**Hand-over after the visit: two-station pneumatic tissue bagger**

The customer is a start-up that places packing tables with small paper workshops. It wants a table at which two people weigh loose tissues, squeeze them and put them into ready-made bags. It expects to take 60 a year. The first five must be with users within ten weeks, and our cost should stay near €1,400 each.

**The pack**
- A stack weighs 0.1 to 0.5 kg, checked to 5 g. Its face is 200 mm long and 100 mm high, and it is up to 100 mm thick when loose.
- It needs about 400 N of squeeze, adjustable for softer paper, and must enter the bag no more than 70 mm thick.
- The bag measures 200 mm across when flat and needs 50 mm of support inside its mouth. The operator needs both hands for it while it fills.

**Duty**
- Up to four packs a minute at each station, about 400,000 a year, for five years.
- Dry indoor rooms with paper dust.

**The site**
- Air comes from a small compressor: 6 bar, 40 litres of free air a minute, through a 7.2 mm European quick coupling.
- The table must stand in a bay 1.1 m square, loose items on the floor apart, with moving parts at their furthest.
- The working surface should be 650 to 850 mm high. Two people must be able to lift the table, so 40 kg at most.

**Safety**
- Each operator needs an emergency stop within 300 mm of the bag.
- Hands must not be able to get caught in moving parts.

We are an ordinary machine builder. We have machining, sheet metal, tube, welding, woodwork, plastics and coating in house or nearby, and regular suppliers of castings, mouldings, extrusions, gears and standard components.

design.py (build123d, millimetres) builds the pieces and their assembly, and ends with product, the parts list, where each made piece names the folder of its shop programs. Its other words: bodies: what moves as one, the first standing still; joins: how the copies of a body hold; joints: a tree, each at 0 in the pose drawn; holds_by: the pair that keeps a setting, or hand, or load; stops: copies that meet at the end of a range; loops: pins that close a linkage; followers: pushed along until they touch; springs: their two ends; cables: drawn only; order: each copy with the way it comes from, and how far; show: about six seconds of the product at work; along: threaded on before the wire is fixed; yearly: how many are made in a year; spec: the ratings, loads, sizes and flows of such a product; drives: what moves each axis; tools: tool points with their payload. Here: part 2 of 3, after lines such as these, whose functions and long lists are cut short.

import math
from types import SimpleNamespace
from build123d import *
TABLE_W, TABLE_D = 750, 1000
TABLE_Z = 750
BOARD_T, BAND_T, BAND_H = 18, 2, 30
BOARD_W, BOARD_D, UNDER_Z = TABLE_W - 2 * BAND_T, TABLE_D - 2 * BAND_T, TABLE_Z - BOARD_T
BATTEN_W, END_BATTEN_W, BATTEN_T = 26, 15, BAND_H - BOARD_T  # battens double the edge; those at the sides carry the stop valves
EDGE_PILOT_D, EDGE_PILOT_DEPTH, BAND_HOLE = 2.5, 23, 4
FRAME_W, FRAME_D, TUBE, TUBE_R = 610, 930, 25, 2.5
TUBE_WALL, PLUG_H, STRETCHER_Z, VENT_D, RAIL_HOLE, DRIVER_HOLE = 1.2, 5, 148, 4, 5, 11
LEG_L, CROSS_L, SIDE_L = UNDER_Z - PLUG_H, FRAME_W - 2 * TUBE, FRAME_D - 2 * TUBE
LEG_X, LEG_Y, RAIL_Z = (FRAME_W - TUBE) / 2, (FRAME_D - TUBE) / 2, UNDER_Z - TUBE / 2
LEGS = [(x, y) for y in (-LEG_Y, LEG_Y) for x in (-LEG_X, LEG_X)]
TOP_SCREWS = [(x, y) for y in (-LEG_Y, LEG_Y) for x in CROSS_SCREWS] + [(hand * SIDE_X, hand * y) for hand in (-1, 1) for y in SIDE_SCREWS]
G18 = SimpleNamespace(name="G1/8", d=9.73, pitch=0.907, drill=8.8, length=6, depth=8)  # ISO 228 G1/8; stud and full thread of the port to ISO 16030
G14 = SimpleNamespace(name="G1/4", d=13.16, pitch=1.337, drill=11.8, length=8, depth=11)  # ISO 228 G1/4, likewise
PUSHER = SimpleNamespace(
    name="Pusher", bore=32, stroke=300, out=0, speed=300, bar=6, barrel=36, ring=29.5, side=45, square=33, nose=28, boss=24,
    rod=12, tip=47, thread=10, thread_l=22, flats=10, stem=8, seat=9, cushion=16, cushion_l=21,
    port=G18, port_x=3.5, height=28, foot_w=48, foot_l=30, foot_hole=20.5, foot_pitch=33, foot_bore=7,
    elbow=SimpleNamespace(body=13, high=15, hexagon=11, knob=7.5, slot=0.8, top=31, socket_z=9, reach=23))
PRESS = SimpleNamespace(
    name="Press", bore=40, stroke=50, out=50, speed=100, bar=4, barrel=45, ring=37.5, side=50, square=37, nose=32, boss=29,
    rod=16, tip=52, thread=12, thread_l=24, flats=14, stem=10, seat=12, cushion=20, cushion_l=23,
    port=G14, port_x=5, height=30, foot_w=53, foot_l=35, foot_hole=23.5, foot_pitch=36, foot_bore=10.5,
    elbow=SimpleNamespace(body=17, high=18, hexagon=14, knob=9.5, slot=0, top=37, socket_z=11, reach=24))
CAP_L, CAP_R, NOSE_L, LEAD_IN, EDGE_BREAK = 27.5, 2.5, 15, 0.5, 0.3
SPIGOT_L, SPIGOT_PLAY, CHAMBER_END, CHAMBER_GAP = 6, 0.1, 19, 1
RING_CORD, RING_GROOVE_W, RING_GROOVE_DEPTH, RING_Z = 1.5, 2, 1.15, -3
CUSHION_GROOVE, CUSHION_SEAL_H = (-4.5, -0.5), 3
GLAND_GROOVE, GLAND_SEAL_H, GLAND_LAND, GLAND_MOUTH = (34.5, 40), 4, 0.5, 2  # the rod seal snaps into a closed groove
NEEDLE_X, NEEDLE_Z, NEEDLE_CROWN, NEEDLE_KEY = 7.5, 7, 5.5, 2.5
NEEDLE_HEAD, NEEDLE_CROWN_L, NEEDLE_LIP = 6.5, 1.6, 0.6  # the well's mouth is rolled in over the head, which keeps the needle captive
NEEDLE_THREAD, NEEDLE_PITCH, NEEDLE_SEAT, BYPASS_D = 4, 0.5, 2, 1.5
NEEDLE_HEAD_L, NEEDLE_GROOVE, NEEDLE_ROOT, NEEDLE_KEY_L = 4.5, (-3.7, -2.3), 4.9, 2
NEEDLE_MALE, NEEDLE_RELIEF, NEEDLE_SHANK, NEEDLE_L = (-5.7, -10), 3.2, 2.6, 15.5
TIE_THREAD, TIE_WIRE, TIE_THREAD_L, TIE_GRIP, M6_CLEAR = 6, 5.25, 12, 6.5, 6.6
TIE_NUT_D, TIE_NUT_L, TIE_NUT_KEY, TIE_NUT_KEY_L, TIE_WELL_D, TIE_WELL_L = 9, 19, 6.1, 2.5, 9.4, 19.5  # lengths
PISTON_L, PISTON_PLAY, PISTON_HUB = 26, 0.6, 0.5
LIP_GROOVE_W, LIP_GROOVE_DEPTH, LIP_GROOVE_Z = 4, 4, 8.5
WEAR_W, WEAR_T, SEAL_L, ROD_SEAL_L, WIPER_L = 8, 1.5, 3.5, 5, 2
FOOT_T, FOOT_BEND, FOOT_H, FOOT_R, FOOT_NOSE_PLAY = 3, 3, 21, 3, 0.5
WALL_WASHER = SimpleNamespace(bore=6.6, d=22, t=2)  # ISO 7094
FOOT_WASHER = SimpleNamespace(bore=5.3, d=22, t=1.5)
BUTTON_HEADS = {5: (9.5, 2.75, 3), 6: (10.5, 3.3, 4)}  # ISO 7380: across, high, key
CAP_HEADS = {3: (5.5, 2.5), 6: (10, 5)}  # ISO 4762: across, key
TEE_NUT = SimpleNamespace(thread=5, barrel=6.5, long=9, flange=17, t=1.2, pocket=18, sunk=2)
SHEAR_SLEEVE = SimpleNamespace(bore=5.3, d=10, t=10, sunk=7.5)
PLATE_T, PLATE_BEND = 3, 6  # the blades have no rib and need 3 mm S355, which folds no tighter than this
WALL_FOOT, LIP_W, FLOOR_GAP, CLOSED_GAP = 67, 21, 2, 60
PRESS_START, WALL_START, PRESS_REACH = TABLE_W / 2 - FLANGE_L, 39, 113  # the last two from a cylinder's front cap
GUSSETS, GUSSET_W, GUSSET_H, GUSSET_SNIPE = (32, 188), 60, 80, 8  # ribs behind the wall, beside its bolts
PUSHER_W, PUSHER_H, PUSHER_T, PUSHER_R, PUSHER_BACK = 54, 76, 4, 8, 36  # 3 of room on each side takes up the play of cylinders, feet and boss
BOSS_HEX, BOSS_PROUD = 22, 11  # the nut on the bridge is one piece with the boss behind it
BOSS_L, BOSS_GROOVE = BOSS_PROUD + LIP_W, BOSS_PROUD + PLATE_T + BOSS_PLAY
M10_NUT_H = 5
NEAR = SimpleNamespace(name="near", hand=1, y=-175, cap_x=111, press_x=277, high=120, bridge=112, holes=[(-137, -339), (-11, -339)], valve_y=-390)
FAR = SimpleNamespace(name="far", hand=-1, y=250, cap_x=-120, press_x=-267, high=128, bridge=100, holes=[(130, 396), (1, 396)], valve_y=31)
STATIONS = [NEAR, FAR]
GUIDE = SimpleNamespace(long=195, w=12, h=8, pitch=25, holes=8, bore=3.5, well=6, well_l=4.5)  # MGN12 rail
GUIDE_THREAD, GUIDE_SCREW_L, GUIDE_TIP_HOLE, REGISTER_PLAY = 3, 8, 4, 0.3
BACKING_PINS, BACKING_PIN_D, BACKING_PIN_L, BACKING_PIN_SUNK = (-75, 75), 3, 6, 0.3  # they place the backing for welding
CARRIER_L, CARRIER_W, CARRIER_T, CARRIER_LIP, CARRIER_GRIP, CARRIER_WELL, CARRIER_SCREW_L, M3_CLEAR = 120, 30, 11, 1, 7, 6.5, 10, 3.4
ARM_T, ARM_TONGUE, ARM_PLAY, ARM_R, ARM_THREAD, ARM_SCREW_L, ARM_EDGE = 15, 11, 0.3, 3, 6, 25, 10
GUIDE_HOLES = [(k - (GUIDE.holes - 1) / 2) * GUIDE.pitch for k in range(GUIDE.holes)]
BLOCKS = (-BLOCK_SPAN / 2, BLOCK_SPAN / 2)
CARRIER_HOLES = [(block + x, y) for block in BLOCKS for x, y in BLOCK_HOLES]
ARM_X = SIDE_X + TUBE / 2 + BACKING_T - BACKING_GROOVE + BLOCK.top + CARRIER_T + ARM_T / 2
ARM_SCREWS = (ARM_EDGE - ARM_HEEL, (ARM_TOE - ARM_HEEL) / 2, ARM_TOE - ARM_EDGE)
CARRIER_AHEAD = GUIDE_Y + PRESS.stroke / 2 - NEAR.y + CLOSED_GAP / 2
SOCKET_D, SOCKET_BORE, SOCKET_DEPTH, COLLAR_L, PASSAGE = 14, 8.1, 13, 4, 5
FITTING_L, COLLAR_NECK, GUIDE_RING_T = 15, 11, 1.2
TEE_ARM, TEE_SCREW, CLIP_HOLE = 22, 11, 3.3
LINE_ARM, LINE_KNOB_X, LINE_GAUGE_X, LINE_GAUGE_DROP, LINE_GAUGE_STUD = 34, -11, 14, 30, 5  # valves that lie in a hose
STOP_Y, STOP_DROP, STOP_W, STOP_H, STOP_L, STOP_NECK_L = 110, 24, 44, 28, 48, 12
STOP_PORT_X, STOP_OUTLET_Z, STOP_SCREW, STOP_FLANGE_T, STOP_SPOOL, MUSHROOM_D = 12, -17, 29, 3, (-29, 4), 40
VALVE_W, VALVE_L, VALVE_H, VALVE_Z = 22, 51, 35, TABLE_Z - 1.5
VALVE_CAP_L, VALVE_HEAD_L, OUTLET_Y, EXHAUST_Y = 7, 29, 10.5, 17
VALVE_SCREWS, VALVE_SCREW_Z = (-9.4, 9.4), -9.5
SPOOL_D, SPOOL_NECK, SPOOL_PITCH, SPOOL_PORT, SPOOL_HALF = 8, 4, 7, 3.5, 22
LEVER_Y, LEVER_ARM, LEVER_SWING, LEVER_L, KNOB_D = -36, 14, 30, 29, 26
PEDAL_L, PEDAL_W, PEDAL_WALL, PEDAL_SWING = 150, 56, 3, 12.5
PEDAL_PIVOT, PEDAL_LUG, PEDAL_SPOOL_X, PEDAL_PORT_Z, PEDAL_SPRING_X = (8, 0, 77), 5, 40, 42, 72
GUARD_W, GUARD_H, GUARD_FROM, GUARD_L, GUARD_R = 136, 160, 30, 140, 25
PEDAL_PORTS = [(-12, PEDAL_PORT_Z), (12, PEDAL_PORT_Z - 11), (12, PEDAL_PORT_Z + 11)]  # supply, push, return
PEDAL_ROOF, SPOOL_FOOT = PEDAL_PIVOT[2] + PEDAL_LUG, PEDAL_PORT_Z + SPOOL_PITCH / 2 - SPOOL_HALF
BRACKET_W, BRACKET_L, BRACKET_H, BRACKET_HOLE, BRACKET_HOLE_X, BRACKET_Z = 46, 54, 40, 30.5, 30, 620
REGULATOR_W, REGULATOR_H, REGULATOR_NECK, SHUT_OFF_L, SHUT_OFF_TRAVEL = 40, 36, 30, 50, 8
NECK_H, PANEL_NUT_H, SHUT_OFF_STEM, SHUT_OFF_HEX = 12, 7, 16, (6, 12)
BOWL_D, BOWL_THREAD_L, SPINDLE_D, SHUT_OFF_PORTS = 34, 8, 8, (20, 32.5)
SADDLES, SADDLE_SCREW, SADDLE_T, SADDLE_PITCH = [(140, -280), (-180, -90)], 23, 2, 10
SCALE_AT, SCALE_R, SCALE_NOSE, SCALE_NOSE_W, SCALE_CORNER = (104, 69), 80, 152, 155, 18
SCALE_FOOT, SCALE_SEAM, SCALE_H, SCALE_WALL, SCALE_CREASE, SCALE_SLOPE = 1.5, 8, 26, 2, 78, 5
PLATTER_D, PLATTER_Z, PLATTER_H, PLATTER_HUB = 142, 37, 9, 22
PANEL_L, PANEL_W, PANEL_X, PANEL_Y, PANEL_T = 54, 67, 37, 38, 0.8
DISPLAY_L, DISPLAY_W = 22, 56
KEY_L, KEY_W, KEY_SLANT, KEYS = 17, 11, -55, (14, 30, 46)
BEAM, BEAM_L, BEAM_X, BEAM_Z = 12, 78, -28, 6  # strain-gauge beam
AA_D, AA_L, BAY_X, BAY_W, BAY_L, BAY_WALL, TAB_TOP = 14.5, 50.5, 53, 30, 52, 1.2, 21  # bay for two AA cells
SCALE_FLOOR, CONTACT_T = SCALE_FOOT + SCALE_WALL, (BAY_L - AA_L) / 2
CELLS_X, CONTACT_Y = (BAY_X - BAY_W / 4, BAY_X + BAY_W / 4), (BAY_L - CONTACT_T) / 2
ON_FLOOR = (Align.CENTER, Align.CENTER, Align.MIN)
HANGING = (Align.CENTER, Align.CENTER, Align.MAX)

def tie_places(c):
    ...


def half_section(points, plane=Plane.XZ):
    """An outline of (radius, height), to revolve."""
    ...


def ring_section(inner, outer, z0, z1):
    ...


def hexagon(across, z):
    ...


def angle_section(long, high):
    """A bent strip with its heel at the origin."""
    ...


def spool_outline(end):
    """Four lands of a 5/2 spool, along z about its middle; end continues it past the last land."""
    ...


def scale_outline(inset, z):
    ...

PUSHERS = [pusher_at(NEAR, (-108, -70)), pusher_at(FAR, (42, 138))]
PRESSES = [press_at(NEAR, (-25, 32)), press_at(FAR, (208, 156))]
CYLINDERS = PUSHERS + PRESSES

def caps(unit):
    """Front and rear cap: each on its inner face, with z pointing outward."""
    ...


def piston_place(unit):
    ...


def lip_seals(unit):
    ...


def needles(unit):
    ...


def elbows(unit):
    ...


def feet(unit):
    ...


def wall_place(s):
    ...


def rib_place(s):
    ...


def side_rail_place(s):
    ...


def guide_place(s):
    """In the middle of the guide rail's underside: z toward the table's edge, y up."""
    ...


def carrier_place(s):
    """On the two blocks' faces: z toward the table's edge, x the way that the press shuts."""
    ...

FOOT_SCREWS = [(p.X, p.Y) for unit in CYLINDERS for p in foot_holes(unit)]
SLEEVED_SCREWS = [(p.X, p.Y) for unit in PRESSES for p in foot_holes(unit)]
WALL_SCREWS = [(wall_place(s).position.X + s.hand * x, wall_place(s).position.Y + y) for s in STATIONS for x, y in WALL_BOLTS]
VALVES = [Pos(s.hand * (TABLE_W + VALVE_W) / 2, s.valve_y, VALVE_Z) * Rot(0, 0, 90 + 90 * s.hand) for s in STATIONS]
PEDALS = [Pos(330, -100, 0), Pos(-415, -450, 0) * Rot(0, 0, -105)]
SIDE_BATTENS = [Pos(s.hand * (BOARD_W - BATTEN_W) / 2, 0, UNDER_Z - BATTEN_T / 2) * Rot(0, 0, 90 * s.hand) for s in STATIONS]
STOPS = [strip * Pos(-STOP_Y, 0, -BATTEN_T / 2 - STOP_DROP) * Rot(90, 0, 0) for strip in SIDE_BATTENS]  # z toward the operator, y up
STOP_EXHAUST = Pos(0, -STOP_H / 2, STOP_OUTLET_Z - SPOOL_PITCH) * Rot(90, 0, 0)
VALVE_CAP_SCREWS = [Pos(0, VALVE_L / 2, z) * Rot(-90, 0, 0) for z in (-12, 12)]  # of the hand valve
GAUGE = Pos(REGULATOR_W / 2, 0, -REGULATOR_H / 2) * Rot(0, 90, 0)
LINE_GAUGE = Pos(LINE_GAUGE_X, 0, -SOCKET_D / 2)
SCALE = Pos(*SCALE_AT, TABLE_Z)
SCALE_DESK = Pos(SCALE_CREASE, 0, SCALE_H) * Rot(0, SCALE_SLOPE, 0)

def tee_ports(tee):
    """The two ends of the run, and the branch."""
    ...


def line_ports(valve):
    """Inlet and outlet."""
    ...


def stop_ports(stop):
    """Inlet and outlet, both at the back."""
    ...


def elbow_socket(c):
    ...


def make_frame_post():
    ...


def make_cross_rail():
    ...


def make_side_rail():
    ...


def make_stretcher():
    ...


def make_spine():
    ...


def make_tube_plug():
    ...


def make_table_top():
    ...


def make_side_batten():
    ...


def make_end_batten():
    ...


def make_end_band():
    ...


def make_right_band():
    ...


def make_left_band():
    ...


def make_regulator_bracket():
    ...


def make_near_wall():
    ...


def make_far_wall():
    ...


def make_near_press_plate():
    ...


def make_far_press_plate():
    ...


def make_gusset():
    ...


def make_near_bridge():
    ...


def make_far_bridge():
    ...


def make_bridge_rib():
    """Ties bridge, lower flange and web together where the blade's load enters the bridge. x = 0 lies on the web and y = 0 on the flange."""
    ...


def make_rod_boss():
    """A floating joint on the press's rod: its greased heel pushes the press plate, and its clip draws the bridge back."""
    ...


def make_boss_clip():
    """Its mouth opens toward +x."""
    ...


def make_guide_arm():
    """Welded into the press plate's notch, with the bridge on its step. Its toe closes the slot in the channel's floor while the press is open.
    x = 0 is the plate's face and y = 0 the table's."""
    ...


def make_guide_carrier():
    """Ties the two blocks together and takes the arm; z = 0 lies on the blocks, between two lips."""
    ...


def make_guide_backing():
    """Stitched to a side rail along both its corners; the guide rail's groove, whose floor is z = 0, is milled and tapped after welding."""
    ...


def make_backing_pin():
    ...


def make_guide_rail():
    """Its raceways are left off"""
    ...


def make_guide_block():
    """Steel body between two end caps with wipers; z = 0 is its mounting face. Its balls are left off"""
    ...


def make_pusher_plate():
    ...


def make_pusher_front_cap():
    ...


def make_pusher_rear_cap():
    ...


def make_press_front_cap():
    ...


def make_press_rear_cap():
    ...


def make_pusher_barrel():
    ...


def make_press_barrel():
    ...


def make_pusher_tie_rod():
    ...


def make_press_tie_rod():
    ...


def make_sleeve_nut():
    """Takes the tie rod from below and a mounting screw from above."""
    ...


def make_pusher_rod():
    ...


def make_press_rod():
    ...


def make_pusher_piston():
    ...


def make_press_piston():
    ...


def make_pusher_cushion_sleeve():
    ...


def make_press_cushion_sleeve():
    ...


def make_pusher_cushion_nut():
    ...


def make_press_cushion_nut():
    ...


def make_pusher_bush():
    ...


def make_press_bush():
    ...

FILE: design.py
def needle_outline():
    """From the point to the head, whose top is z = 0."""
    shank, thread, head = NEEDLE_SHANK / 2, NEEDLE_THREAD / 2, NEEDLE_HEAD / 2 - 0.08
    return [(0.5, -NEEDLE_L), (shank, 3 - NEEDLE_L), (shank, NEEDLE_MALE[1]), (thread - 0.4, NEEDLE_MALE[1]),
            (thread, NEEDLE_MALE[1] + 0.4), (thread, -NEEDLE_HEAD_L), (head, -NEEDLE_HEAD_L), (head, -NEEDLE_CROWN_L),
            (NEEDLE_CROWN / 2, -NEEDLE_CROWN_L), (NEEDLE_CROWN / 2, 0)]


def make_cushion_needle():
    with BuildPart() as needle:
        revolve(half_section([(0, -NEEDLE_L), *needle_outline(), (0, 0)]), Axis.Z)
        revolve(ring_section(NEEDLE_ROOT, NEEDLE_HEAD, *NEEDLE_GROOVE), Axis.Z, mode=Mode.SUBTRACT)
        revolve(ring_section(NEEDLE_RELIEF, NEEDLE_HEAD, NEEDLE_MALE[0], -NEEDLE_HEAD_L), Axis.Z, mode=Mode.SUBTRACT)
        extrude(hexagon(NEEDLE_KEY, 0), -NEEDLE_KEY_L, mode=Mode.SUBTRACT)
    return needle.part


def foot_bracket(c):
    """Its heel is the origin: y up the cap's face, z away from it."""
    with BuildPart() as foot:
        extrude(Plane.ZY * angle_section(c.foot_l, FOOT_H), c.foot_w / 2, both=True)
        fillet(foot.edges().filter_by(Axis.Y).group_by(Axis.Z)[-1], FOOT_R)
        fillet(foot.edges().filter_by(Axis.Z).group_by(Axis.Y)[-1], FOOT_R)
        with BuildSketch():
            with Locations((0, c.height)):
                Circle(c.nose / 2 + FOOT_NOSE_PLAY)
                with Locations(*tie_places(c)[:2]):
                    Circle(M6_CLEAR / 2)
        extrude(amount=FOOT_T, mode=Mode.SUBTRACT)
        with Locations(*[(side * c.foot_pitch / 2, 0, c.foot_hole) for side in (-1, 1)]):
            Cylinder(c.foot_bore / 2, 2 * FOOT_T, rotation=(90, 0, 0), mode=Mode.SUBTRACT)
    return foot.part


def make_pusher_foot_bracket():
    return foot_bracket(PUSHER)


def make_press_foot_bracket():
    return foot_bracket(PRESS)


# ================================================================ seals
def make_o_ring(bore, cord):
    with BuildPart() as ring:
        Torus((bore + cord) / 2, cord / 2)
    return ring.part


def lip_seal(inner, outer, long, wiper=0):
    """A U-cup with its heel on z = 0; the lips are drawn 0.3 into what they seal."""
    a, b = inner / 2, outer / 2
    heel = [(a + 0.3, 0), (a - 0.1, -wiper), (a + 0.6, -wiper), (a + 1.6, 0)] if wiper else [(a + 0.2, 0)]
    with BuildPart() as seal:
        revolve(half_section([*heel, (b - 0.2, 0), (b + 0.3, long), (b - 0.8, long), ((a + b) / 2, long / 2), (a + 0.8, long), (a - 0.3, long)]), Axis.Z)
    return seal.part


def make_piston_seal(c):
    return lip_seal(c.bore - 2 * LIP_GROOVE_DEPTH, c.bore, SEAL_L)


def make_cushion_seal(c):
    return lip_seal(c.cushion, c.cushion + 2 * CUSHION_SEAL_H, SEAL_L)


def make_rod_seal(c):
    return lip_seal(c.rod, c.rod + 2 * GLAND_SEAL_H, ROD_SEAL_L, WIPER_L)


def make_wear_ring(c):
    with BuildPart() as ring:
        revolve(ring_section(c.bore - 2 * WEAR_T, c.bore - 0.1, -WEAR_W / 2, WEAR_W / 2), Axis.Z)
        with Locations((0, c.bore / 2, 0)):
            Box(1.5, 4 * WEAR_T, WEAR_W, mode=Mode.SUBTRACT)
    return ring.part


# ================================================================ fasteners
def make_button_screw(d, long):
    across, high, key = BUTTON_HEADS[d]
    with BuildPart() as screw:
        with BuildSketch(Plane.XZ):
            with BuildLine():
                Polyline((0.4 * d, high), (0, high), (0, -long), (d / 2 - 0.6, -long), (d / 2, 0.6 - long), (d / 2, 0), (across / 2, 0), (across / 2, 0.15 * high))
                RadiusArc((across / 2, 0.15 * high), (0.4 * d, high), -5)
            make_face()
        revolve(axis=Axis.Z)
        extrude(hexagon(key, high), -key / 2, mode=Mode.SUBTRACT)
    return screw.part


def make_cap_screw(d, long):
    across, key = CAP_HEADS[d]
    with BuildPart() as screw:
        Cylinder(across / 2, d, align=ON_FLOOR)
        Cylinder(d / 2, long, align=HANGING)
        chamfer([screw.edges().sort_by(Axis.Z)[end] for end in (0, -1)], d / 10)
        extrude(hexagon(key, d), -d / 2, mode=Mode.SUBTRACT)
    return screw.part


def make_cross_screw(long):
    """ISO 7045 M6."""
    with BuildPart() as screw:
        revolve(half_section([(0, 4.6), (3.65, 4.6), (6, 2.1), (6, 0), (3, 0), (3, 0.6 - long), (2.4, -long), (0, -long)]), Axis.Z)
        with Locations((0, 0, 4.6)):
            for turn in (0, 90):
                Box(6.5, 1.2, 6, rotation=(0, 0, turn), mode=Mode.SUBTRACT)
    return screw.part


def make_pan_screw(d, long):
    head, high = 0.95 * d, 0.83 * d
    with BuildPart() as screw:
        revolve(half_section([(0, high), (0.65 * head, high), (head, 0.58 * high), (head, 0), (d / 2, 0), (d / 2, 0.8 * d - long), (0.1 * d, -long), (0, -long)]), Axis.Z)
        with Locations((0, 0, high)):
            for turn in (0, 90):
                Box(d, 0.8, 0.8 * d, rotation=(0, 0, turn), mode=Mode.SUBTRACT)
    return screw.part


def make_nut(d, across, high, collar=0):
    corner, edge = across / math.sqrt(3), across / 16
    with BuildPart() as nut:
        revolve(half_section([(d / 2, 0), (across / 2 - 0.1, 0), (corner + 0.1, edge), (corner + 0.1, high - edge), (across / 2 - 0.1, high), (d / 2, high)]), Axis.Z)
        extrude(hexagon(across, 0), high, mode=Mode.INTERSECT)
        if collar:
            revolve(ring_section(d, 0.9 * across, high, high + collar), Axis.Z)
    return nut.part


def make_tee_nut():
    """Its flange bears on z = 0. The four prongs that keep it from turning are left off"""
    n = TEE_NUT
    with BuildPart() as nut:
        Cylinder(n.flange / 2, n.t, align=HANGING)
        Cylinder(n.barrel / 2, n.long - n.t, align=ON_FLOOR)
        chamfer(nut.edges().group_by(Axis.Z)[-1], EDGE_BREAK)
        Hole(n.thread / 2)
    return nut.part


def make_plain_ring(sizes):
    with BuildPart() as ring:
        revolve(ring_section(sizes.bore, sizes.d, 0, sizes.t), Axis.Z)
        chamfer(ring.edges().filter_by(GeomType.CIRCLE).group_by(SortBy.RADIUS)[-1], EDGE_BREAK)
    return ring.part


# ================================================================ push-in fittings
def make_throttle_stem(c):
    """Hollow screw with its hexagon, needle, lock nut and knob."""
    e = c.elbow
    with BuildPart() as stem:
        revolve(half_section([(PASSAGE / 2, -c.port.length), (c.port.d / 2, -c.port.length), (c.port.d / 2, 0), (e.body / 2, 0), (e.body / 2, 1.5),
                              (e.body / 2 - 2, 1.5), (e.body / 2 - 2, e.high), (2, e.high), (2, e.top), (0, e.top), (0, e.high - 2), (PASSAGE / 2, e.high - 2)]), Axis.Z)
        extrude(hexagon(e.hexagon, e.high), 3.5)
        revolve(ring_section(0, e.knob + 0.5, e.high + 3.5, e.high + 6.5), Axis.Z)
        revolve(ring_section(0, e.knob, e.top - 4.5, e.top), Axis.Z)
        chamfer(stem.edges().group_by(Axis.Z)[-1], 0.6)
        if e.slot:
            with Locations((0, 0, e.top)):
                Box(e.knob + 1, e.slot, 2 * e.slot, mode=Mode.SUBTRACT)
        with Locations(Pos(0, 0, e.socket_z) * Rot(0, 90, 0)):
            Cylinder(PASSAGE / 2 - 0.25, e.body, align=ON_FLOOR, mode=Mode.SUBTRACT)
    return stem.part


def make_throttle_body(c):
    e = c.elbow
    with BuildPart() as body:
        revolve(ring_section(0, e.body, 1.5, e.high), Axis.Z)
        with Locations(elbow_socket(c)):
            Cylinder(5, e.reach, align=HANGING)
            Cylinder(SOCKET_D / 2, SOCKET_DEPTH + 1, align=HANGING)
            Hole(SOCKET_BORE / 2, SOCKET_DEPTH)
            Hole(PASSAGE / 2, e.reach)
        Hole(e.body / 2 - 2)
    return body.part


def make_guide_ring():
    with BuildPart() as ring:
        revolve(ring_section(COLLAR_NECK, SOCKET_D, 0, GUIDE_RING_T), Axis.Z)
    return ring.part


def make_release_collar():
    with BuildPart() as collar:
        revolve(half_section([(SOCKET_BORE / 2, 0), (COLLAR_NECK / 2, 0), (COLLAR_NECK / 2, 1.5), (SOCKET_D / 2 - 0.2, 1.5),
                              (SOCKET_D / 2 - 0.2, COLLAR_L), (SOCKET_BORE / 2, COLLAR_L)]), Axis.Z)
        fillet(collar.edges().group_by(Axis.Z)[-1].sort_by(SortBy.LENGTH)[-1], 0.8)
    return collar.part


def make_fitting():
    with BuildPart() as fitting:
        Cylinder(G14.d / 2, G14.length, align=HANGING)
        extrude(hexagon(SOCKET_D, 0), 7)
        Cylinder(SOCKET_D / 2 - 0.2, FITTING_L, align=ON_FLOOR)
        with Locations((0, 0, FITTING_L)):
            CounterBoreHole(PASSAGE / 2, SOCKET_BORE / 2, SOCKET_DEPTH)
    return fitting.part


def make_silencer():
    with BuildPart() as silencer:
        Cylinder(G18.d / 2, G18.length, align=HANGING)
        extrude(hexagon(12, 0), 4)
        Cone(5.5, 4, 17, align=ON_FLOOR)
        revolve(ring_section(0, PASSAGE, -G18.length, 14), Axis.Z, mode=Mode.SUBTRACT)
    return silencer.part


def make_tee():
    with BuildPart() as tee:
        with Locations((0, TEE_SCREW / 2)):
            Box(2 * TEE_SCREW + 8, TEE_SCREW + 8, SOCKET_D)
        fillet(tee.edges().filter_by(Axis.Z), 4)
        with Locations(*tee_ports(Pos())):
            Cylinder(SOCKET_D / 2 - 0.2, TEE_ARM, align=HANGING)
            Hole(SOCKET_BORE / 2, SOCKET_DEPTH)
            Hole(PASSAGE / 2, TEE_ARM)
        with Locations((-TEE_SCREW, TEE_SCREW), (TEE_SCREW, TEE_SCREW)):
            Hole(CLIP_HOLE / 2)
    return tee.part


def make_hose_saddle():
    with BuildPart() as saddle:
        Box(2 * SADDLE_SCREW + 10, 12, SADDLE_T, align=HANGING)
        Box(3 * SADDLE_PITCH + 2 * SADDLE_T + 1, 12, SADDLE_PITCH + SADDLE_T, align=HANGING)
        Box(3 * SADDLE_PITCH + 1, 12, SADDLE_PITCH, align=HANGING, mode=Mode.SUBTRACT)
        with Locations((-SADDLE_SCREW, 0), (SADDLE_SCREW, 0)):
            Hole(CLIP_HOLE / 2)
    return saddle.part


# ================================================================ hand valve
def make_hand_valve_body():
    """The spool lies along y; outlets on top, supply and two exhausts below."""
    ports = [(G18, -EXHAUST_Y, -1), (G14, -OUTLET_Y, 1), (G14, 0, -1), (G14, OUTLET_Y, 1), (G18, EXHAUST_Y, -1)]
    with BuildPart() as body:
        Box(VALVE_W, VALVE_L, VALVE_H)
        chamfer(body.edges().filter_by(Axis.Y), 0.8)
        Cylinder(SPOOL_D / 2, VALVE_L, rotation=(90, 0, 0), mode=Mode.SUBTRACT)
        for k, (thread, y, side) in enumerate(ports):
            with Locations((0, y, side * VALVE_H / 2)):
                Cylinder(thread.d / 2, 2 * (thread.length + 2), mode=Mode.SUBTRACT)
            with Locations((0, (k - 2) * SPOOL_PITCH, side * VALVE_H / 4)):
                Box(6, SPOOL_PORT, VALVE_H / 2 - 4, mode=Mode.SUBTRACT)
        with Locations(*[(0, y, VALVE_SCREW_Z) for y in VALVE_SCREWS]):
            Cylinder(BAND_HOLE / 2, VALVE_W, rotation=(0, 90, 0), mode=Mode.SUBTRACT)
        with Locations(*VALVE_CAP_SCREWS):
            Hole(1.5, 3.2)
    return body.part


def make_hand_valve_cap():
    with BuildPart() as cap:
        with Locations((0, (VALVE_L + VALVE_CAP_L) / 2)):
            Box(VALVE_W, VALVE_CAP_L, VALVE_H)
        chamfer(cap.edges().filter_by(Axis.Y), 0.8)
        with Locations(*VALVE_CAP_SCREWS):
            Cylinder(1.5, 3, align=HANGING)
            Cylinder(2.75, VALVE_CAP_L + 2, align=ON_FLOOR)
    return cap.part


def make_hand_valve_head():
    with BuildPart() as head:
        with Locations((0, -(VALVE_L + VALVE_HEAD_L) / 2)):
            Box(VALVE_W, VALVE_HEAD_L, VALVE_H)
        chamfer(head.edges().filter_by(Axis.Y), 0.8)
        with Locations(Pos(-VALVE_W / 2, LEVER_Y) * Rot(0, -90, 0)):
            Cone(10, 9.5, 10, align=ON_FLOOR)
        with Locations(Rot(90, 0, 0)):
            Cylinder(SPOOL_D / 2, 6 + SPOOL_PITCH - LEVER_Y, align=ON_FLOOR, mode=Mode.SUBTRACT)
        with BuildSketch(Plane((-LEVER_ARM, LEVER_Y, 0))):  # room for the lever's swing
            Polygon((-8, -3.2), (0, -5), (12, -11), (14, -11), (14, 3.5), (0, 5), (-8, 8.4), align=None)
            Circle(5)
        extrude(amount=3.3, both=True, mode=Mode.SUBTRACT)
        with Locations((-LEVER_ARM, LEVER_Y)):
            Cylinder(1.5, 14.2, mode=Mode.SUBTRACT)
    return head.part


def make_hand_valve_spool():
    """Along z toward the head; the lever's ball lies in the cross hole."""
    eye = SPOOL_PITCH / 2 - LEVER_Y
    with BuildPart() as spool:
        revolve(half_section(spool_outline([(SPOOL_D / 2 - 0.02, eye + 6), (0, eye + 6)])), Axis.Z)
        with Locations((0, 0, eye)):
            Box(SPOOL_D, 5.2, 5.1, mode=Mode.SUBTRACT)
    return spool.part


def make_hand_valve_lever():
    with BuildPart() as lever:
        Cylinder(4.5, 6.4)
        Cylinder(1.47, 14)
        with Locations(Rot(0, 90, 0)):
            Cylinder(1.1, LEVER_ARM, align=ON_FLOOR)
            Cylinder(3, LEVER_L, align=HANGING)
        with Locations((LEVER_ARM, 0)):
            Sphere(2.5)
    return lever.part


def make_hand_valve_knob():
    with BuildPart() as knob:
        Sphere(KNOB_D / 2)
        Cylinder(3, KNOB_D, align=ON_FLOOR, mode=Mode.SUBTRACT)
    return knob.part


# ================================================================ foot valve
def make_foot_valve_base():
    """The toe tray points along x. The spool stands in the tower, whose front edge stops the pedal."""
    swing = math.radians(PEDAL_SWING)
    tower_l, tower_h = PEDAL_PIVOT[0] + PEDAL_LUG / math.tan(swing / 2), PEDAL_PIVOT[2] - PEDAL_LUG
    with BuildPart() as base:
        with BuildSketch(Plane.XZ):
            Polygon((0, 0), (PEDAL_L, 0), (PEDAL_L, 10), (tower_l, 28), (tower_l, tower_h), (0, tower_h), align=None)
            with Locations((PEDAL_PIVOT[0], tower_h)):
                SlotCenterToCenter(2 * PEDAL_LUG, 2 * PEDAL_LUG - 0.6, rotation=90)
        extrude(amount=PEDAL_W / 2, both=True)
        with Locations((tower_l, 0, PEDAL_WALL)):
            Box(PEDAL_L - tower_l - PEDAL_WALL, PEDAL_W - 2 * PEDAL_WALL, tower_h, align=(Align.MIN, Align.CENTER, Align.MIN), mode=Mode.SUBTRACT)
        with Locations(PEDAL_PIVOT):  # pivot pin
            Cylinder(2.45, PEDAL_W + 2 * PEDAL_WALL + 3, rotation=(90, 0, 0))
        with Locations((PEDAL_SPRING_X, 0, PEDAL_WALL)):
            Cone(7, 5.5, 8, align=ON_FLOOR)
        with Locations((PEDAL_SPOOL_X, 0, PEDAL_WALL)):
            Cylinder(SPOOL_D / 2, tower_h, align=ON_FLOOR, mode=Mode.SUBTRACT)
        for (y, z), step in zip(PEDAL_PORTS, (0, -1, 1)):
            with Locations(Pos(0, y, z) * Rot(0, 90, 0)):
                Cylinder(G14.d / 2, G14.length + 3, align=ON_FLOOR, mode=Mode.SUBTRACT)
            with BuildSketch(Plane.XY.offset(PEDAL_PORT_Z + step * SPOOL_PITCH)):
                Polygon((G14.length + 1, y - 3), (PEDAL_SPOOL_X, -3), (PEDAL_SPOOL_X, 3), (G14.length + 1, y + 3), align=None)
            extrude(amount=SPOOL_PORT / 2, both=True, mode=Mode.SUBTRACT)
        with Locations(*[Pos(PEDAL_SPOOL_X, 0, z) * Rot(0, 90, 0) for z in (7, PEDAL_PORT_Z - 2 * SPOOL_PITCH, PEDAL_PORT_Z + 2 * SPOOL_PITCH)]):
            Cylinder(SPOOL_PORT / 2, tower_l - PEDAL_SPOOL_X, align=ON_FLOOR, mode=Mode.SUBTRACT)  # breather and two exhausts
    return base.part


def make_foot_valve_pedal():
    top = PEDAL_ROOF + PEDAL_WALL
    with BuildPart() as pedal:
        with BuildSketch(Plane.XZ) as side:
            Polygon((-PEDAL_WALL, 66), (60, 62), (PEDAL_L, top - 8), (PEDAL_L, top), (-PEDAL_WALL, top), align=None)
            fillet(side.vertices().group_by(Axis.Y)[-1], 4)
        extrude(amount=PEDAL_W / 2 + 0.2 + PEDAL_WALL, both=True)
        Box(PEDAL_L - PEDAL_WALL, PEDAL_W + 0.4, PEDAL_ROOF, align=(Align.MIN, Align.CENTER, Align.MIN), mode=Mode.SUBTRACT)
        with Locations(PEDAL_PIVOT):
            Cylinder(2.5, 2 * PEDAL_W, rotation=(90, 0, 0), mode=Mode.SUBTRACT)
        with Locations((PEDAL_SPRING_X, 0, PEDAL_ROOF)):
            Cone(5.5, 7, 8, align=HANGING)
    return pedal.part


def make_foot_valve_guard():
    """Keeps a stray foot or a falling pack off the pedal."""
    with BuildPart() as guard:
        with BuildSketch(Plane.YZ.offset(GUARD_FROM)) as hood:
            Rectangle(GUARD_W, GUARD_H, align=(Align.CENTER, Align.MIN))
            fillet(hood.vertices().group_by(Axis.Y)[-1], GUARD_R)
            offset(amount=-PEDAL_WALL, mode=Mode.SUBTRACT)
        extrude(amount=GUARD_L)
        with Locations((PEDAL_L / 2, 0)):
            Box(PEDAL_L + 4 * PEDAL_WALL, GUARD_W, PEDAL_WALL, align=ON_FLOOR)
            Box(PEDAL_L, PEDAL_W, PEDAL_WALL, align=ON_FLOOR, mode=Mode.SUBTRACT)
    return guard.part


def make_foot_valve_spool():
    tip = PEDAL_ROOF - PEDAL_PORT_Z - SPOOL_PITCH / 2
    with BuildPart() as spool:
        revolve(half_section(spool_outline([(SPOOL_D / 2 - 0.02, SPOOL_HALF), (2.5, SPOOL_HALF), (2.5, tip), (0, tip)])), Axis.Z)
        fillet(spool.edges().group_by(Axis.Z)[-1], 2.4)
    return spool.part


def make_spring(outer, wire, fitted):
    with BuildPart() as spring:
        revolve(ring_section(outer - 2 * wire, outer, 0, fitted), Axis.Z)
    return spring.part


# ================================================================ filter-regulator and shut-off
def make_regulator_body():
    """z = 0 bears under the bracket; air runs along y."""
    with BuildPart() as body:
        Box(REGULATOR_W, REGULATOR_W, REGULATOR_H, align=HANGING)
        chamfer(body.edges().filter_by(Axis.Z), 5)
        Cylinder(REGULATOR_NECK / 2, NECK_H, align=ON_FLOOR)
        with Locations(*[Pos(0, side * REGULATOR_W / 2, -REGULATOR_H / 2) * Rot(-90 * side, 0, 0) for side in (1, -1)]):
            CounterBoreHole(PASSAGE / 2, G14.d / 2, G14.length + 2)
        with Locations(GAUGE):
            CounterBoreHole(1, G18.d / 2, G18.length + 2, REGULATOR_W / 2)
        revolve(ring_section(0, SPINDLE_D, -4, NECK_H), Axis.Z, mode=Mode.SUBTRACT)
        revolve(ring_section(0, BOWL_D, -REGULATOR_H, BOWL_THREAD_L - REGULATOR_H), Axis.Z, mode=Mode.SUBTRACT)
    return body.part


def make_regulator_knob():
    with BuildPart() as knob:
        with BuildSketch(Plane.XY.offset(NECK_H)):
            Circle(13.5)
            with PolarLocations(14.5, 10):
                Circle(2, mode=Mode.SUBTRACT)
        extrude(amount=34)
        Cylinder(SPINDLE_D / 2, NECK_H, align=ON_FLOOR)
    return knob.part


def make_regulator_bowl():
    with BuildPart() as bowl:
        revolve(half_section([(BOWL_D / 2, BOWL_THREAD_L), (BOWL_D / 2, -48), (10, -60), (4, -60), (4, -72), (0, -72),
                              (0, -57), (9, -57), (14.5, -47), (14.5, BOWL_THREAD_L)]), Axis.Z)
    return bowl.part


def make_regulator_gauge():
    with BuildPart() as gauge:
        revolve(half_section([(0, -G18.length), (G18.d / 2, -G18.length), (G18.d / 2, 0), (6, 0), (6, 6), (20, 6), (20, 24), (18, 24), (18, 22), (0, 22)]), Axis.Z)
    return gauge.part


def make_shut_off_body():
    with BuildPart() as body:
        Cylinder(G14.d / 2, G14.length, align=HANGING)
        Cylinder(SHUT_OFF_STEM / 2 - 0.03, SHUT_OFF_L, align=ON_FLOOR)
        extrude(hexagon(19, 0), SHUT_OFF_HEX[0])
        extrude(hexagon(19, SHUT_OFF_L), -SHUT_OFF_HEX[1])
        with Locations((0, 0, SHUT_OFF_L)):
            CounterBoreHole(PASSAGE / 2, G14.d / 2, G14.length + 2, SHUT_OFF_L - SHUT_OFF_PORTS[1] + 3)
        revolve(ring_section(0, PASSAGE, -G14.length, SHUT_OFF_PORTS[0] + 3), Axis.Z, mode=Mode.SUBTRACT)
        with Locations(*[(0, 0, z) for z in SHUT_OFF_PORTS]):
            Cylinder(2, SHUT_OFF_STEM, rotation=(0, 90, 0), mode=Mode.SUBTRACT)
    return body.part


def make_shut_off_sleeve():
    """Its chamber joins the two cross holes; slid toward the regulator, it shuts the inlet and lays the outlet open."""
    with BuildPart() as sleeve:
        revolve(ring_section(SHUT_OFF_STEM, 27, SHUT_OFF_HEX[0] + SHUT_OFF_TRAVEL, SHUT_OFF_L - SHUT_OFF_HEX[1]), Axis.Z)
        chamfer(sleeve.edges().filter_by(GeomType.CIRCLE).group_by(SortBy.RADIUS)[-1], 1.5)
        revolve(ring_section(0, 22, SHUT_OFF_PORTS[0] - 2.5, SHUT_OFF_PORTS[1] + 2.5), Axis.Z, mode=Mode.SUBTRACT)
    return sleeve.part


def make_coupling_plug():
    """Euro profile, nominal width 7.2."""
    with BuildPart() as plug:
        revolve(half_section([(3.6, -G14.length), (G14.d / 2, -G14.length), (G14.d / 2, 0), (6, 0), (6, 14), (4.75, 15), (4.75, 18),
                              (6, 19), (6, 20), (5, 21), (5, 26), (3.6, 26)]), Axis.Z)
        with BuildSketch():
            RegularPolygon(8.5, 6, major_radius=False)
            Circle(3.6, mode=Mode.SUBTRACT)
        extrude(amount=6)
    return plug.part


# ================================================================ stop valves, soft start and press regulator
def make_stop_valve_body():
    """The spool lies along z, and passes inlet, outlet and exhaust in turn. The flange on top is screwed under the table's edge."""
    with BuildPart() as body:
        Box(STOP_W, STOP_H, STOP_L, align=HANGING)
        chamfer(body.edges().filter_by(Axis.Z), 0.8)
        Cylinder(11, STOP_NECK_L, align=ON_FLOOR)
        with Locations((0, STOP_DROP, 0)):
            Box(STOP_W - 4, STOP_DROP, 10, align=(Align.CENTER, Align.MAX, Align.MAX))
        with BuildSketch(Plane.XZ.offset(-STOP_DROP)):
            RectangleRounded(2 * STOP_SCREW + 14, 20, 4)
            with Locations((-STOP_SCREW, 0), (STOP_SCREW, 0)):
                Circle(RAIL_HOLE / 2, mode=Mode.SUBTRACT)
        extrude(amount=STOP_FLANGE_T)
        revolve(ring_section(0, SPOOL_D, STOP_SPOOL[0] - SPOOL_PITCH, STOP_SPOOL[1]), Axis.Z, mode=Mode.SUBTRACT)
        revolve(ring_section(0, SPOOL_D - 1.9, STOP_SPOOL[1], STOP_NECK_L), Axis.Z, mode=Mode.SUBTRACT)
        Hole(0.75)  # breather
        for port, z in zip(stop_ports(Pos()), (STOP_OUTLET_Z + SPOOL_PITCH, STOP_OUTLET_Z)):
            with Locations(port):
                CounterBoreHole(PASSAGE / 2, G14.d / 2, G14.depth, STOP_L + z + SPOOL_PORT / 2)
            with Locations((port.position.X / 2, 0, z)):
                Box(STOP_PORT_X, 6, SPOOL_PORT, mode=Mode.SUBTRACT)
        with Locations(STOP_EXHAUST):
            CounterBoreHole(SPOOL_PORT / 2, G18.d / 2, G18.depth, STOP_H / 2)
    return body.part

def make_stop_button():
    """Mushroom and spool. Out, the spool's neck joins inlet and outlet; struck, it shuts the inlet and lays the outlet open to the exhaust."""
    land, neck, stem, rim = SPOOL_D / 2 - 0.02, SPOOL_NECK / 2, SPOOL_D / 2 - 1, MUSHROOM_D / 2
    low, high, under = STOP_OUTLET_Z - SPOOL_PORT / 2, STOP_OUTLET_Z + SPOOL_PITCH + SPOOL_PORT / 2, STOP_NECK_L + SPOOL_PITCH
    with BuildPart() as button:
        with BuildSketch(Plane.XZ):
            with BuildLine():
                Polyline((0, under + 14), (0, STOP_SPOOL[0]), (land, STOP_SPOOL[0]), (land, low), (neck, low), (neck, high), (land, high),
                         (land, STOP_SPOOL[1]), (stem, STOP_SPOOL[1]), (stem, under), (rim, under), (rim, under + 8))
                TangentArc((0, under + 14), (rim, under + 8), tangent=(1, 0))
            make_face()
        revolve(axis=Axis.Z)
        with Locations((0, 0, under + 14)):  # keyway
            Box(1.5, 7, 16, mode=Mode.SUBTRACT)
    return button.part


def line_valve(bonnet, knob, gauged=False):
    """Lies along x between two push-in sockets and is screwed on like a tee; its setting knob, with a lock nut, points down. Its inside is left off"""
    with BuildPart() as valve:
        with Locations((0, 3)):
            Box(2 * (LINE_ARM - SOCKET_DEPTH), TEE_SCREW + SOCKET_D, SOCKET_D)
        fillet(valve.edges().filter_by(Axis.Z), 2)
        with Locations((LINE_KNOB_X, 0, -SOCKET_D / 2)):
            Cylinder(SOCKET_D / 2, bonnet, align=HANGING)
            Cylinder(2.5, bonnet + 8, align=HANGING)
        extrude(Pos(LINE_KNOB_X, 0) * hexagon(10, -SOCKET_D / 2 - bonnet), -3)
        with Locations((LINE_KNOB_X, 0, -SOCKET_D / 2 - bonnet - 8)):
            Cylinder(knob / 2, 6, align=HANGING)
        with Locations(*line_ports(Pos())):
            Cylinder(SOCKET_D / 2 - 0.2, LINE_ARM, align=HANGING)
            Hole(SOCKET_BORE / 2, SOCKET_DEPTH)
            Hole(PASSAGE / 2, LINE_ARM)
        with Locations((-TEE_SCREW, TEE_SCREW), (TEE_SCREW, TEE_SCREW)):
            Hole(CLIP_HOLE / 2)
        if gauged:
            with Locations(LINE_GAUGE):
                Cylinder(LINE_GAUGE_STUD / 2, SOCKET_D / 2, align=ON_FLOOR, mode=Mode.SUBTRACT)
    return valve.part


def make_soft_start_valve():
    return line_valve(10, 9)


def make_press_regulator():
    return line_valve(24, 14, gauged=True)


def make_press_gauge():
    """Hangs by its stem from z = 0; its dial looks along -y, under the side rail."""
    with BuildPart() as gauge:
        Cylinder(LINE_GAUGE_STUD / 2, 4, align=ON_FLOOR)
        Cylinder(4, LINE_GAUGE_DROP, align=HANGING)
        with Locations(Pos(0, -6, -LINE_GAUGE_DROP) * Rot(90, 0, 0)):
            Cylinder(13, 12, align=HANGING)
            Hole(11.5, 1)
    return gauge.part


# ================================================================ kitchen scale
def make_scale_base():
    with BuildPart() as base:
        extrude(scale_outline(0, SCALE_FOOT), SCALE_SEAM - SCALE_FOOT, dir=(0, 0, 1))
        fillet(base.edges().group_by(Axis.Z)[0], 3)
        chamfer(base.edges().group_by(Axis.Z)[-1], 0.5)
        extrude(scale_outline(SCALE_WALL, SCALE_FOOT + SCALE_WALL), SCALE_SEAM, dir=(0, 0, 1), mode=Mode.SUBTRACT)
        with Locations(*[(x, y) for x in (-40, 128) for y in (-50, 50)]):
            Cylinder(6, SCALE_FOOT, align=ON_FLOOR)
        with Locations((2 * BEAM_X, 0, SCALE_FOOT)):  # seat of the beam
            Box(22, 18, BEAM_Z - SCALE_FOOT, align=ON_FLOOR)
        with Locations((BAY_X, 0, SCALE_FOOT)):
            Box(BAY_W + 2 * BAY_WALL, BAY_L + 2 * BAY_WALL, SCALE_WALL + AA_D + BAY_WALL, align=ON_FLOOR)
            Box(BAY_W, BAY_L, SCALE_WALL + AA_D, align=ON_FLOOR, mode=Mode.SUBTRACT)
        with Locations(*[(x, -CONTACT_Y, SCALE_FLOOR) for x in CELLS_X]):
            Box(AA_D / 2, CONTACT_T, TAB_TOP, align=ON_FLOOR, mode=Mode.SUBTRACT)
    return base.part


def make_scale_cover():
    with BuildPart() as room:
        extrude(scale_outline(SCALE_WALL, SCALE_SEAM), SCALE_H - SCALE_SEAM - SCALE_WALL, dir=(0, 0, 1))
        split(bisect_by=Plane(SCALE_DESK).offset(-SCALE_WALL), keep=Keep.BOTTOM)
    with BuildPart() as cover:
        extrude(scale_outline(0, SCALE_SEAM), SCALE_H, dir=(0, 0, 1))
        with BuildSketch(Plane.XZ) as side:  # level under the platter, sloping at the keys
            Polygon((-SCALE_R - 1, 0), (SCALE_CREASE + SCALE_H / math.tan(math.radians(SCALE_SLOPE)), 0), (SCALE_CREASE, SCALE_H), (-SCALE_R - 1, SCALE_H), align=None)
            fillet(side.vertices().sort_by_distance((SCALE_CREASE, SCALE_H, 0))[0], 100)
        extrude(amount=SCALE_R + 1, both=True, mode=Mode.INTERSECT)
        sides = [f for f in cover.faces() if abs(f.normal_at().Z) < 0.01]
        fillet([e for f in sides for e in f.edges() if e.bounding_box().min.Z > SCALE_SEAM + 1], 4)
        add(room.part, mode=Mode.SUBTRACT)
        Hole(PLATTER_HUB / 2 + 2)
        with BuildSketch(Plane(SCALE_DESK)):
            with Locations((PANEL_X, PANEL_Y), (PANEL_X, -PANEL_Y)):
                RectangleRounded(PANEL_L + 2, PANEL_W + 2, 5)
        extrude(amount=-PANEL_T, mode=Mode.SUBTRACT)
        for keys in (True, False):
            extrude(Plane(SCALE_DESK) * scale_windows(keys), -SCALE_WALL, mode=Mode.SUBTRACT)
    return cover.part


def scale_windows(keys):
    with BuildSketch() as sketch:
        if keys:
            with Locations(*[(PANEL_X, y) for y in KEYS]):
                Ellipse(KEY_L / 2, KEY_W / 2, rotation=KEY_SLANT)
        else:
            with Locations((PANEL_X, -PANEL_Y)):
                Rectangle(DISPLAY_L, DISPLAY_W)
    return sketch.sketch


def make_scale_panel(keys):
    with BuildPart() as panel:
        with BuildSketch():
            with Locations((PANEL_X, PANEL_Y if keys else -PANEL_Y)):
                RectangleRounded(PANEL_L, PANEL_W, 4)
            add(scale_windows(keys), mode=Mode.SUBTRACT)
        extrude(amount=-PANEL_T)
    return panel.part


def make_scale_key():
    with BuildPart() as key:
        with BuildSketch():
            Ellipse(KEY_L / 2, KEY_W / 2, rotation=KEY_SLANT)
        extrude(amount=SCALE_WALL + 0.8)
        fillet(key.edges().group_by(Axis.Z)[-1], 0.7)
    return key.part


def make_block(long, wide, high):
    with BuildPart() as block:
        Box(long, wide, high, align=ON_FLOOR)
    return block.part


def make_scale_load_beam():
    with BuildPart() as cell:
        Box(BEAM_L, BEAM, BEAM)
        with Locations((-4, 0), (4, 0)):
            Cylinder(5, BEAM, rotation=(90, 0, 0), mode=Mode.SUBTRACT)
    return cell.part


def make_scale_cell():
    with BuildPart() as cell:
        revolve(ring_section(0, AA_D, -AA_L / 2, AA_L / 2 - 1), Axis.Z)
        Cylinder(2.75, AA_L)
    return cell.part


def make_scale_platter():
    with BuildPart() as platter:
        revolve(ring_section(0, PLATTER_D, PLATTER_Z - PLATTER_H, PLATTER_Z), Axis.Z)
        fillet(platter.edges().group_by(Axis.Z)[-1], 2)
        revolve(ring_section(0, PLATTER_D - 2 * SCALE_WALL, 0, PLATTER_Z - SCALE_WALL), Axis.Z, mode=Mode.SUBTRACT)
        revolve(ring_section(0, PLATTER_HUB, BEAM_Z + BEAM, PLATTER_Z - SCALE_WALL), Axis.Z)
    return platter.part


# ================================================================ assembly
if __name__ == "__main__":
    def at(piece, places):
        return [place * piece for place in places]

    def on_caps(units, *local):
        return [cap * place for unit in units for cap in caps(unit) for place in local]

    def on_front(units, *local):
        return [caps(unit)[0] * place for unit in units for place in local]

    def on_piston(units, local=Pos()):
        return [piston_place(unit) * local for unit in units]

    def on_elbows(units, local=Pos()):
        return [elbow * local for unit in units for elbow in elbows(unit)]

    def on_needles(units, local=Pos()):
        return [needle * local for unit in units for needle in needles(unit)]

    def sleeve_nuts(units):
        return on_caps(units, *[Pos(x, y, CAP_L - TIE_WELL_L) for x, y in tie_places(units[0].c)])

    def bracket_screws(units):
        return [cap * Pos(x, y, CAP_L + FOOT_T) for unit in units for cap in caps(unit) for x, y in tie_places(unit.c)[:2]]

    def tie_rods(units):
        return on_front(units, *[Pos(x, y, CAP_L - TIE_WELL_L + TIE_GRIP) * OVER for x, y in tie_places(units[0].c)])

    OVER, ACROSS = Rot(0, 180, 0), Rot(0, 0, 90)
    BAND_Z, BATTEN_Z = TABLE_Z - BAND_H / 2, UNDER_Z - BATTEN_T / 2
    BRIDGE_BACK = PRESS_REACH - LIP_W - PLATE_T
    NEEDLE_RING = Pos(0, 0, sum(NEEDLE_GROOVE) / 2)
    collar, desk = make_release_collar(), SCALE * SCALE_DESK

    assembly = Compound(children=[
        *at(make_frame_post(), [Pos(x, y, PLUG_H + LEG_L / 2) * Rot(0, 90, 0) for x, y in LEGS]),  # Frame post
        *at(make_cross_rail(), [Pos(0, y, RAIL_Z) for y in (-LEG_Y, LEG_Y)]),  # Cross rail
        *at(make_side_rail(), [side_rail_place(s) for s in STATIONS]),  # Side rail
        *at(make_stretcher(), [Pos(0, y, STRETCHER_Z) for y in (-LEG_Y, LEG_Y)]),  # Stretcher
        Pos(0, 0, STRETCHER_Z) * ACROSS * make_spine(),  # Spine-1
        *at(make_tube_plug(), [Pos(x, y) for x, y in LEGS]),  # Tube plug
        Pos(FRAME_W / 2, LEG_Y, BRACKET_Z) * make_regulator_bracket(),  # Regulator bracket-1
        Pos(0, 0, TABLE_Z) * make_table_top(),  # Table top-1
        *at(make_side_batten(), SIDE_BATTENS),  # Side batten
        *at(make_end_batten(), [Pos(0, side * (BOARD_D - END_BATTEN_W) / 2, BATTEN_Z) for side in (-1, 1)]),  # End batten
        *at(make_end_band(), [Pos(0, side * (TABLE_D - BAND_T) / 2, BAND_Z) for side in (-1, 1)]),  # End band
        Pos((TABLE_W - BAND_T) / 2, 0, BAND_Z) * ACROSS * make_right_band(),  # Right band-1
        Pos((BAND_T - TABLE_W) / 2, 0, BAND_Z) * ACROSS * make_left_band(),  # Left band-1
        *at(make_pan_screw(4.2, 16), [Pos(x, y, UNDER_Z - TUBE_WALL) * OVER for x, y in TOP_SCREWS]),  # Top screw

        wall_place(NEAR) * make_near_wall(),  # Near wall-1
        wall_place(FAR) * make_far_wall(),  # Far wall-1
        *at(make_gusset(), [wall_place(s) * Pos(s.hand * x - PLATE_T / 2, PLATE_T, PLATE_T) * Plane.YZ.location for s in STATIONS for x in GUSSETS]),  # Gusset
        *at(make_button_screw(6, 35), [Pos(x, y, TABLE_Z + PLATE_T) for x, y in WALL_SCREWS]),  # Wall bolt
        *at(make_plain_ring(WALL_WASHER), [Pos(x, y, UNDER_Z) * OVER for x, y in WALL_SCREWS]),  # Wall washer
        *at(make_nut(6, 10, 5.2, 1.8), [Pos(x, y, UNDER_Z - WALL_WASHER.t) * OVER for x, y in WALL_SCREWS]),  # Wall nut
        Pos(PRESS_START, NEAR.y - CLOSED_GAP / 2, TABLE_Z + FLOOR_GAP) * make_near_press_plate(),  # Near press plate-1
        Pos(-PRESS_START, FAR.y - CLOSED_GAP / 2, TABLE_Z + FLOOR_GAP) * make_far_press_plate(),  # Far press plate-1
        PRESSES[0].at * Pos(0, 0, BRIDGE_BACK) * make_near_bridge(),  # Near bridge-1
        PRESSES[1].at * Pos(0, 0, BRIDGE_BACK) * make_far_bridge(),  # Far bridge-1
        *at(make_bridge_rib(), [rib_place(s) for s in STATIONS]),  # Bridge rib
        *at(make_rod_boss(), [u.at * Pos(0, 0, BRIDGE_BACK - BOSS_PROUD) for u in PRESSES]),  # Rod boss
        *at(make_boss_clip(), [u.at * Pos(0, 0, BRIDGE_BACK - BOSS_PROUD + BOSS_GROOVE) * Rot(0, 0, 90 + 90 * s.hand) for s, u in zip(STATIONS, PRESSES)]),  # Boss clip
        *at(make_guide_arm(), [Pos(s.hand * ARM_X - ARM_T / 2, s.y - CLOSED_GAP / 2, TABLE_Z) * Plane.YZ.location for s in STATIONS]),  # Guide arm
        *at(make_guide_backing(), [guide_place(s) for s in STATIONS]),  # Guide backing
        *at(make_backing_pin(), [guide_place(s) * Pos(x, 0, -BACKING_PIN_SUNK - BACKING_PIN_L) for s in STATIONS for x in BACKING_PINS]),  # Backing pin
        *at(make_guide_rail(), [guide_place(s) for s in STATIONS]),  # Guide rail
        *at(make_cap_screw(GUIDE_THREAD, GUIDE_SCREW_L), [guide_place(s) * Pos(x, 0, GUIDE.h - GUIDE.well_l) for s in STATIONS for x in GUIDE_HOLES]),  # Guide screw
        *at(make_guide_block(), [carrier_place(s) * Pos(x, 0) for s in STATIONS for x in BLOCKS]),  # Guide block
        *at(make_guide_carrier(), [carrier_place(s) for s in STATIONS]),  # Guide carrier
        *at(make_cap_screw(GUIDE_THREAD, CARRIER_SCREW_L), [carrier_place(s) * Pos(x, y, CARRIER_GRIP) for s in STATIONS for x, y in CARRIER_HOLES]),  # Carrier screw
        *at(make_cap_screw(ARM_THREAD, ARM_SCREW_L), [carrier_place(s) * Pos(x - CARRIER_AHEAD, 0, CARRIER_T + ARM_T) for s in STATIONS for x in ARM_SCREWS]),  # Arm screw
        *at(make_pusher_plate(), [u.at * Pos(0, 0, PUSHER_BACK) for u in PUSHERS]),  # Pusher plate
        *at(make_nut(10, 16, M10_NUT_H), [u.at * Pos(0, 0, PUSHER_BACK + z) for u in PUSHERS for z in (-M10_NUT_H, PUSHER_T)]),  # Pusher lock nut

        *at(make_pusher_front_cap(), [caps(u)[0] for u in PUSHERS]),  # Pusher front cap
        *at(make_pusher_rear_cap(), [caps(u)[1] for u in PUSHERS]),  # Pusher rear cap
        *at(make_pusher_barrel(), on_front(PUSHERS, OVER)),  # Pusher barrel
        *at(make_pusher_tie_rod(), tie_rods(PUSHERS)),  # Pusher tie rod
        *at(make_pusher_bush(), on_front(PUSHERS, Pos(0, 0, CHAMBER_END))),  # Pusher bush
        *at(make_pusher_rod(), on_piston(PUSHERS)),  # Pusher rod
        *at(make_pusher_piston(), on_piston(PUSHERS)),  # Pusher piston
        *at(make_pusher_cushion_sleeve(), on_piston(PUSHERS)),  # Pusher cushion sleeve
        *at(make_pusher_cushion_nut(), on_piston(PUSHERS, Pos(0, 0, -PISTON_L) * OVER)),  # Pusher cushion nut
        *at(make_wear_ring(PUSHER), on_piston(PUSHERS, Pos(0, 0, -PISTON_L / 2))),  # Pusher wear ring
        *at(make_piston_seal(PUSHER), [p for u in PUSHERS for p in lip_seals(u)]),  # Pusher piston seal
        *at(make_o_ring(PUSHER.seat, RING_CORD), on_piston(PUSHERS, Pos(0, 0, -RING_GROOVE_W / 2))),  # Pusher stem ring
        *at(make_o_ring(PUSHER.ring, RING_CORD), on_caps(PUSHERS, Pos(0, 0, RING_Z))),  # Pusher barrel ring
        *at(make_cushion_seal(PUSHER), on_caps(PUSHERS, Pos(0, 0, CUSHION_GROOVE[1]) * OVER)),  # Pusher cushion seal
        *at(make_rod_seal(PUSHER), on_front(PUSHERS, Pos(0, 0, GLAND_GROOVE[1]) * OVER)),  # Pusher rod seal
        *at(make_cushion_needle(), on_needles(PUSHERS)),  # Pusher cushion needle
        *at(make_o_ring(4.8, 1), on_needles(PUSHERS, NEEDLE_RING)),  # Pusher needle ring
        *at(make_sleeve_nut(), sleeve_nuts(PUSHERS)),  # Pusher sleeve nut
        *at(make_pusher_foot_bracket(), [p for u in PUSHERS for p in feet(u)]),  # Pusher foot bracket
        *at(make_throttle_stem(PUSHER), on_elbows(PUSHERS)),  # Pusher throttle stem
        *at(make_throttle_body(PUSHER), on_elbows(PUSHERS)),  # Pusher throttle body
        *at(make_guide_ring(), on_elbows(PUSHERS, elbow_socket(PUSHER))),  # Pusher throttle ring
        *at(collar, on_elbows(PUSHERS, elbow_socket(PUSHER))),  # Pusher throttle collar

        *at(make_press_front_cap(), [caps(u)[0] for u in PRESSES]),  # Press front cap
        *at(make_press_rear_cap(), [caps(u)[1] for u in PRESSES]),  # Press rear cap
        *at(make_press_barrel(), on_front(PRESSES, OVER)),  # Press barrel
        *at(make_press_tie_rod(), tie_rods(PRESSES)),  # Press tie rod
        *at(make_press_bush(), on_front(PRESSES, Pos(0, 0, CHAMBER_END))),  # Press bush
        *at(make_press_rod(), on_piston(PRESSES)),  # Press rod
        *at(make_press_piston(), on_piston(PRESSES)),  # Press piston
        *at(make_press_cushion_sleeve(), on_piston(PRESSES)),  # Press cushion sleeve
        *at(make_press_cushion_nut(), on_piston(PRESSES, Pos(0, 0, -PISTON_L) * OVER)),  # Press cushion nut
        *at(make_wear_ring(PRESS), on_piston(PRESSES, Pos(0, 0, -PISTON_L / 2))),  # Press wear ring
        *at(make_piston_seal(PRESS), [p for u in PRESSES for p in lip_seals(u)]),  # Press piston seal
        *at(make_o_ring(PRESS.seat, RING_CORD), on_piston(PRESSES, Pos(0, 0, -RING_GROOVE_W / 2))),  # Press stem ring
        *at(make_o_ring(PRESS.ring, RING_CORD), on_caps(PRESSES, Pos(0, 0, RING_Z))),  # Press barrel ring
        *at(make_cushion_seal(PRESS), on_caps(PRESSES, Pos(0, 0, CUSHION_GROOVE[1]) * OVER)),  # Press cushion seal
        *at(make_rod_seal(PRESS), on_front(PRESSES, Pos(0, 0, GLAND_GROOVE[1]) * OVER)),  # Press rod seal
        *at(make_cushion_needle(), on_needles(PRESSES)),  # Press cushion needle
        *at(make_o_ring(4.8, 1), on_needles(PRESSES, NEEDLE_RING)),  # Press needle ring
        *at(make_sleeve_nut(), sleeve_nuts(PRESSES)),  # Press sleeve nut
        *at(make_press_foot_bracket(), [p for u in PRESSES for p in feet(u)]),  # Press foot bracket
        *at(make_throttle_stem(PRESS), on_elbows(PRESSES)),  # Press throttle stem
        *at(make_throttle_body(PRESS), on_elbows(PRESSES)),  # Press throttle body
        *at(make_guide_ring(), on_elbows(PRESSES, elbow_socket(PRESS))),  # Press throttle ring
        *at(collar, on_elbows(PRESSES, elbow_socket(PRESS))),  # Press throttle collar

        *at(make_button_screw(6, 14), bracket_screws(CYLINDERS[:-1])),  # Bracket screw
        *at(make_cross_screw(14), bracket_screws(CYLINDERS[-1:])),  # Bracket pan screw
        *at(make_tee_nut(), [Pos(x, y, UNDER_Z + TEE_NUT.sunk) for x, y in FOOT_SCREWS]),  # Tee nut
        *at(make_plain_ring(SHEAR_SLEEVE), [Pos(x, y, TABLE_Z - SHEAR_SLEEVE.sunk) for x, y in SLEEVED_SCREWS]),  # Shear sleeve
        *at(make_plain_ring(FOOT_WASHER), [Pos(x, y, TABLE_Z + FOOT_T) for x, y in FOOT_SCREWS]),  # Wide washer
        *at(make_button_screw(TEE_NUT.thread, 20), [Pos(x, y, TABLE_Z + FOOT_T + FOOT_WASHER.t) for x, y in FOOT_SCREWS]),  # Foot screw

        *at(make_hand_valve_body(), VALVES),  # Hand valve body
        *at(make_hand_valve_cap(), VALVES),  # Hand valve cap
        *at(make_hand_valve_head(), VALVES),  # Hand valve head
        *at(make_hand_valve_spool(), [v * Pos(0, SPOOL_PITCH / 2) * Rot(90, 0, 0) for v in VALVES]),  # Hand valve spool
        *at(make_hand_valve_lever(), [v * Pos(-LEVER_ARM, LEVER_Y) for v in VALVES]),  # Hand valve lever
        *at(make_hand_valve_knob(), [v * Pos(-LEVER_ARM - LEVER_L, LEVER_Y) * Rot(0, 90, 0) for v in VALVES]),  # Hand valve knob
        *at(make_silencer(), [v * Pos(0, y, -VALVE_H / 2) * OVER for v in VALVES for y in (-EXHAUST_Y, EXHAUST_Y)] + [stop * STOP_EXHAUST for stop in STOPS]),  # Silencer
        *at(make_pan_screw(3.5, 45), [v * Pos(-VALVE_W / 2, y, VALVE_SCREW_Z) * Rot(0, -90, 0) for v in VALVES for y in VALVE_SCREWS]),  # Valve screw
        *at(make_foot_valve_base(), PEDALS),  # Foot valve base
        *at(make_foot_valve_pedal(), PEDALS),  # Foot valve pedal
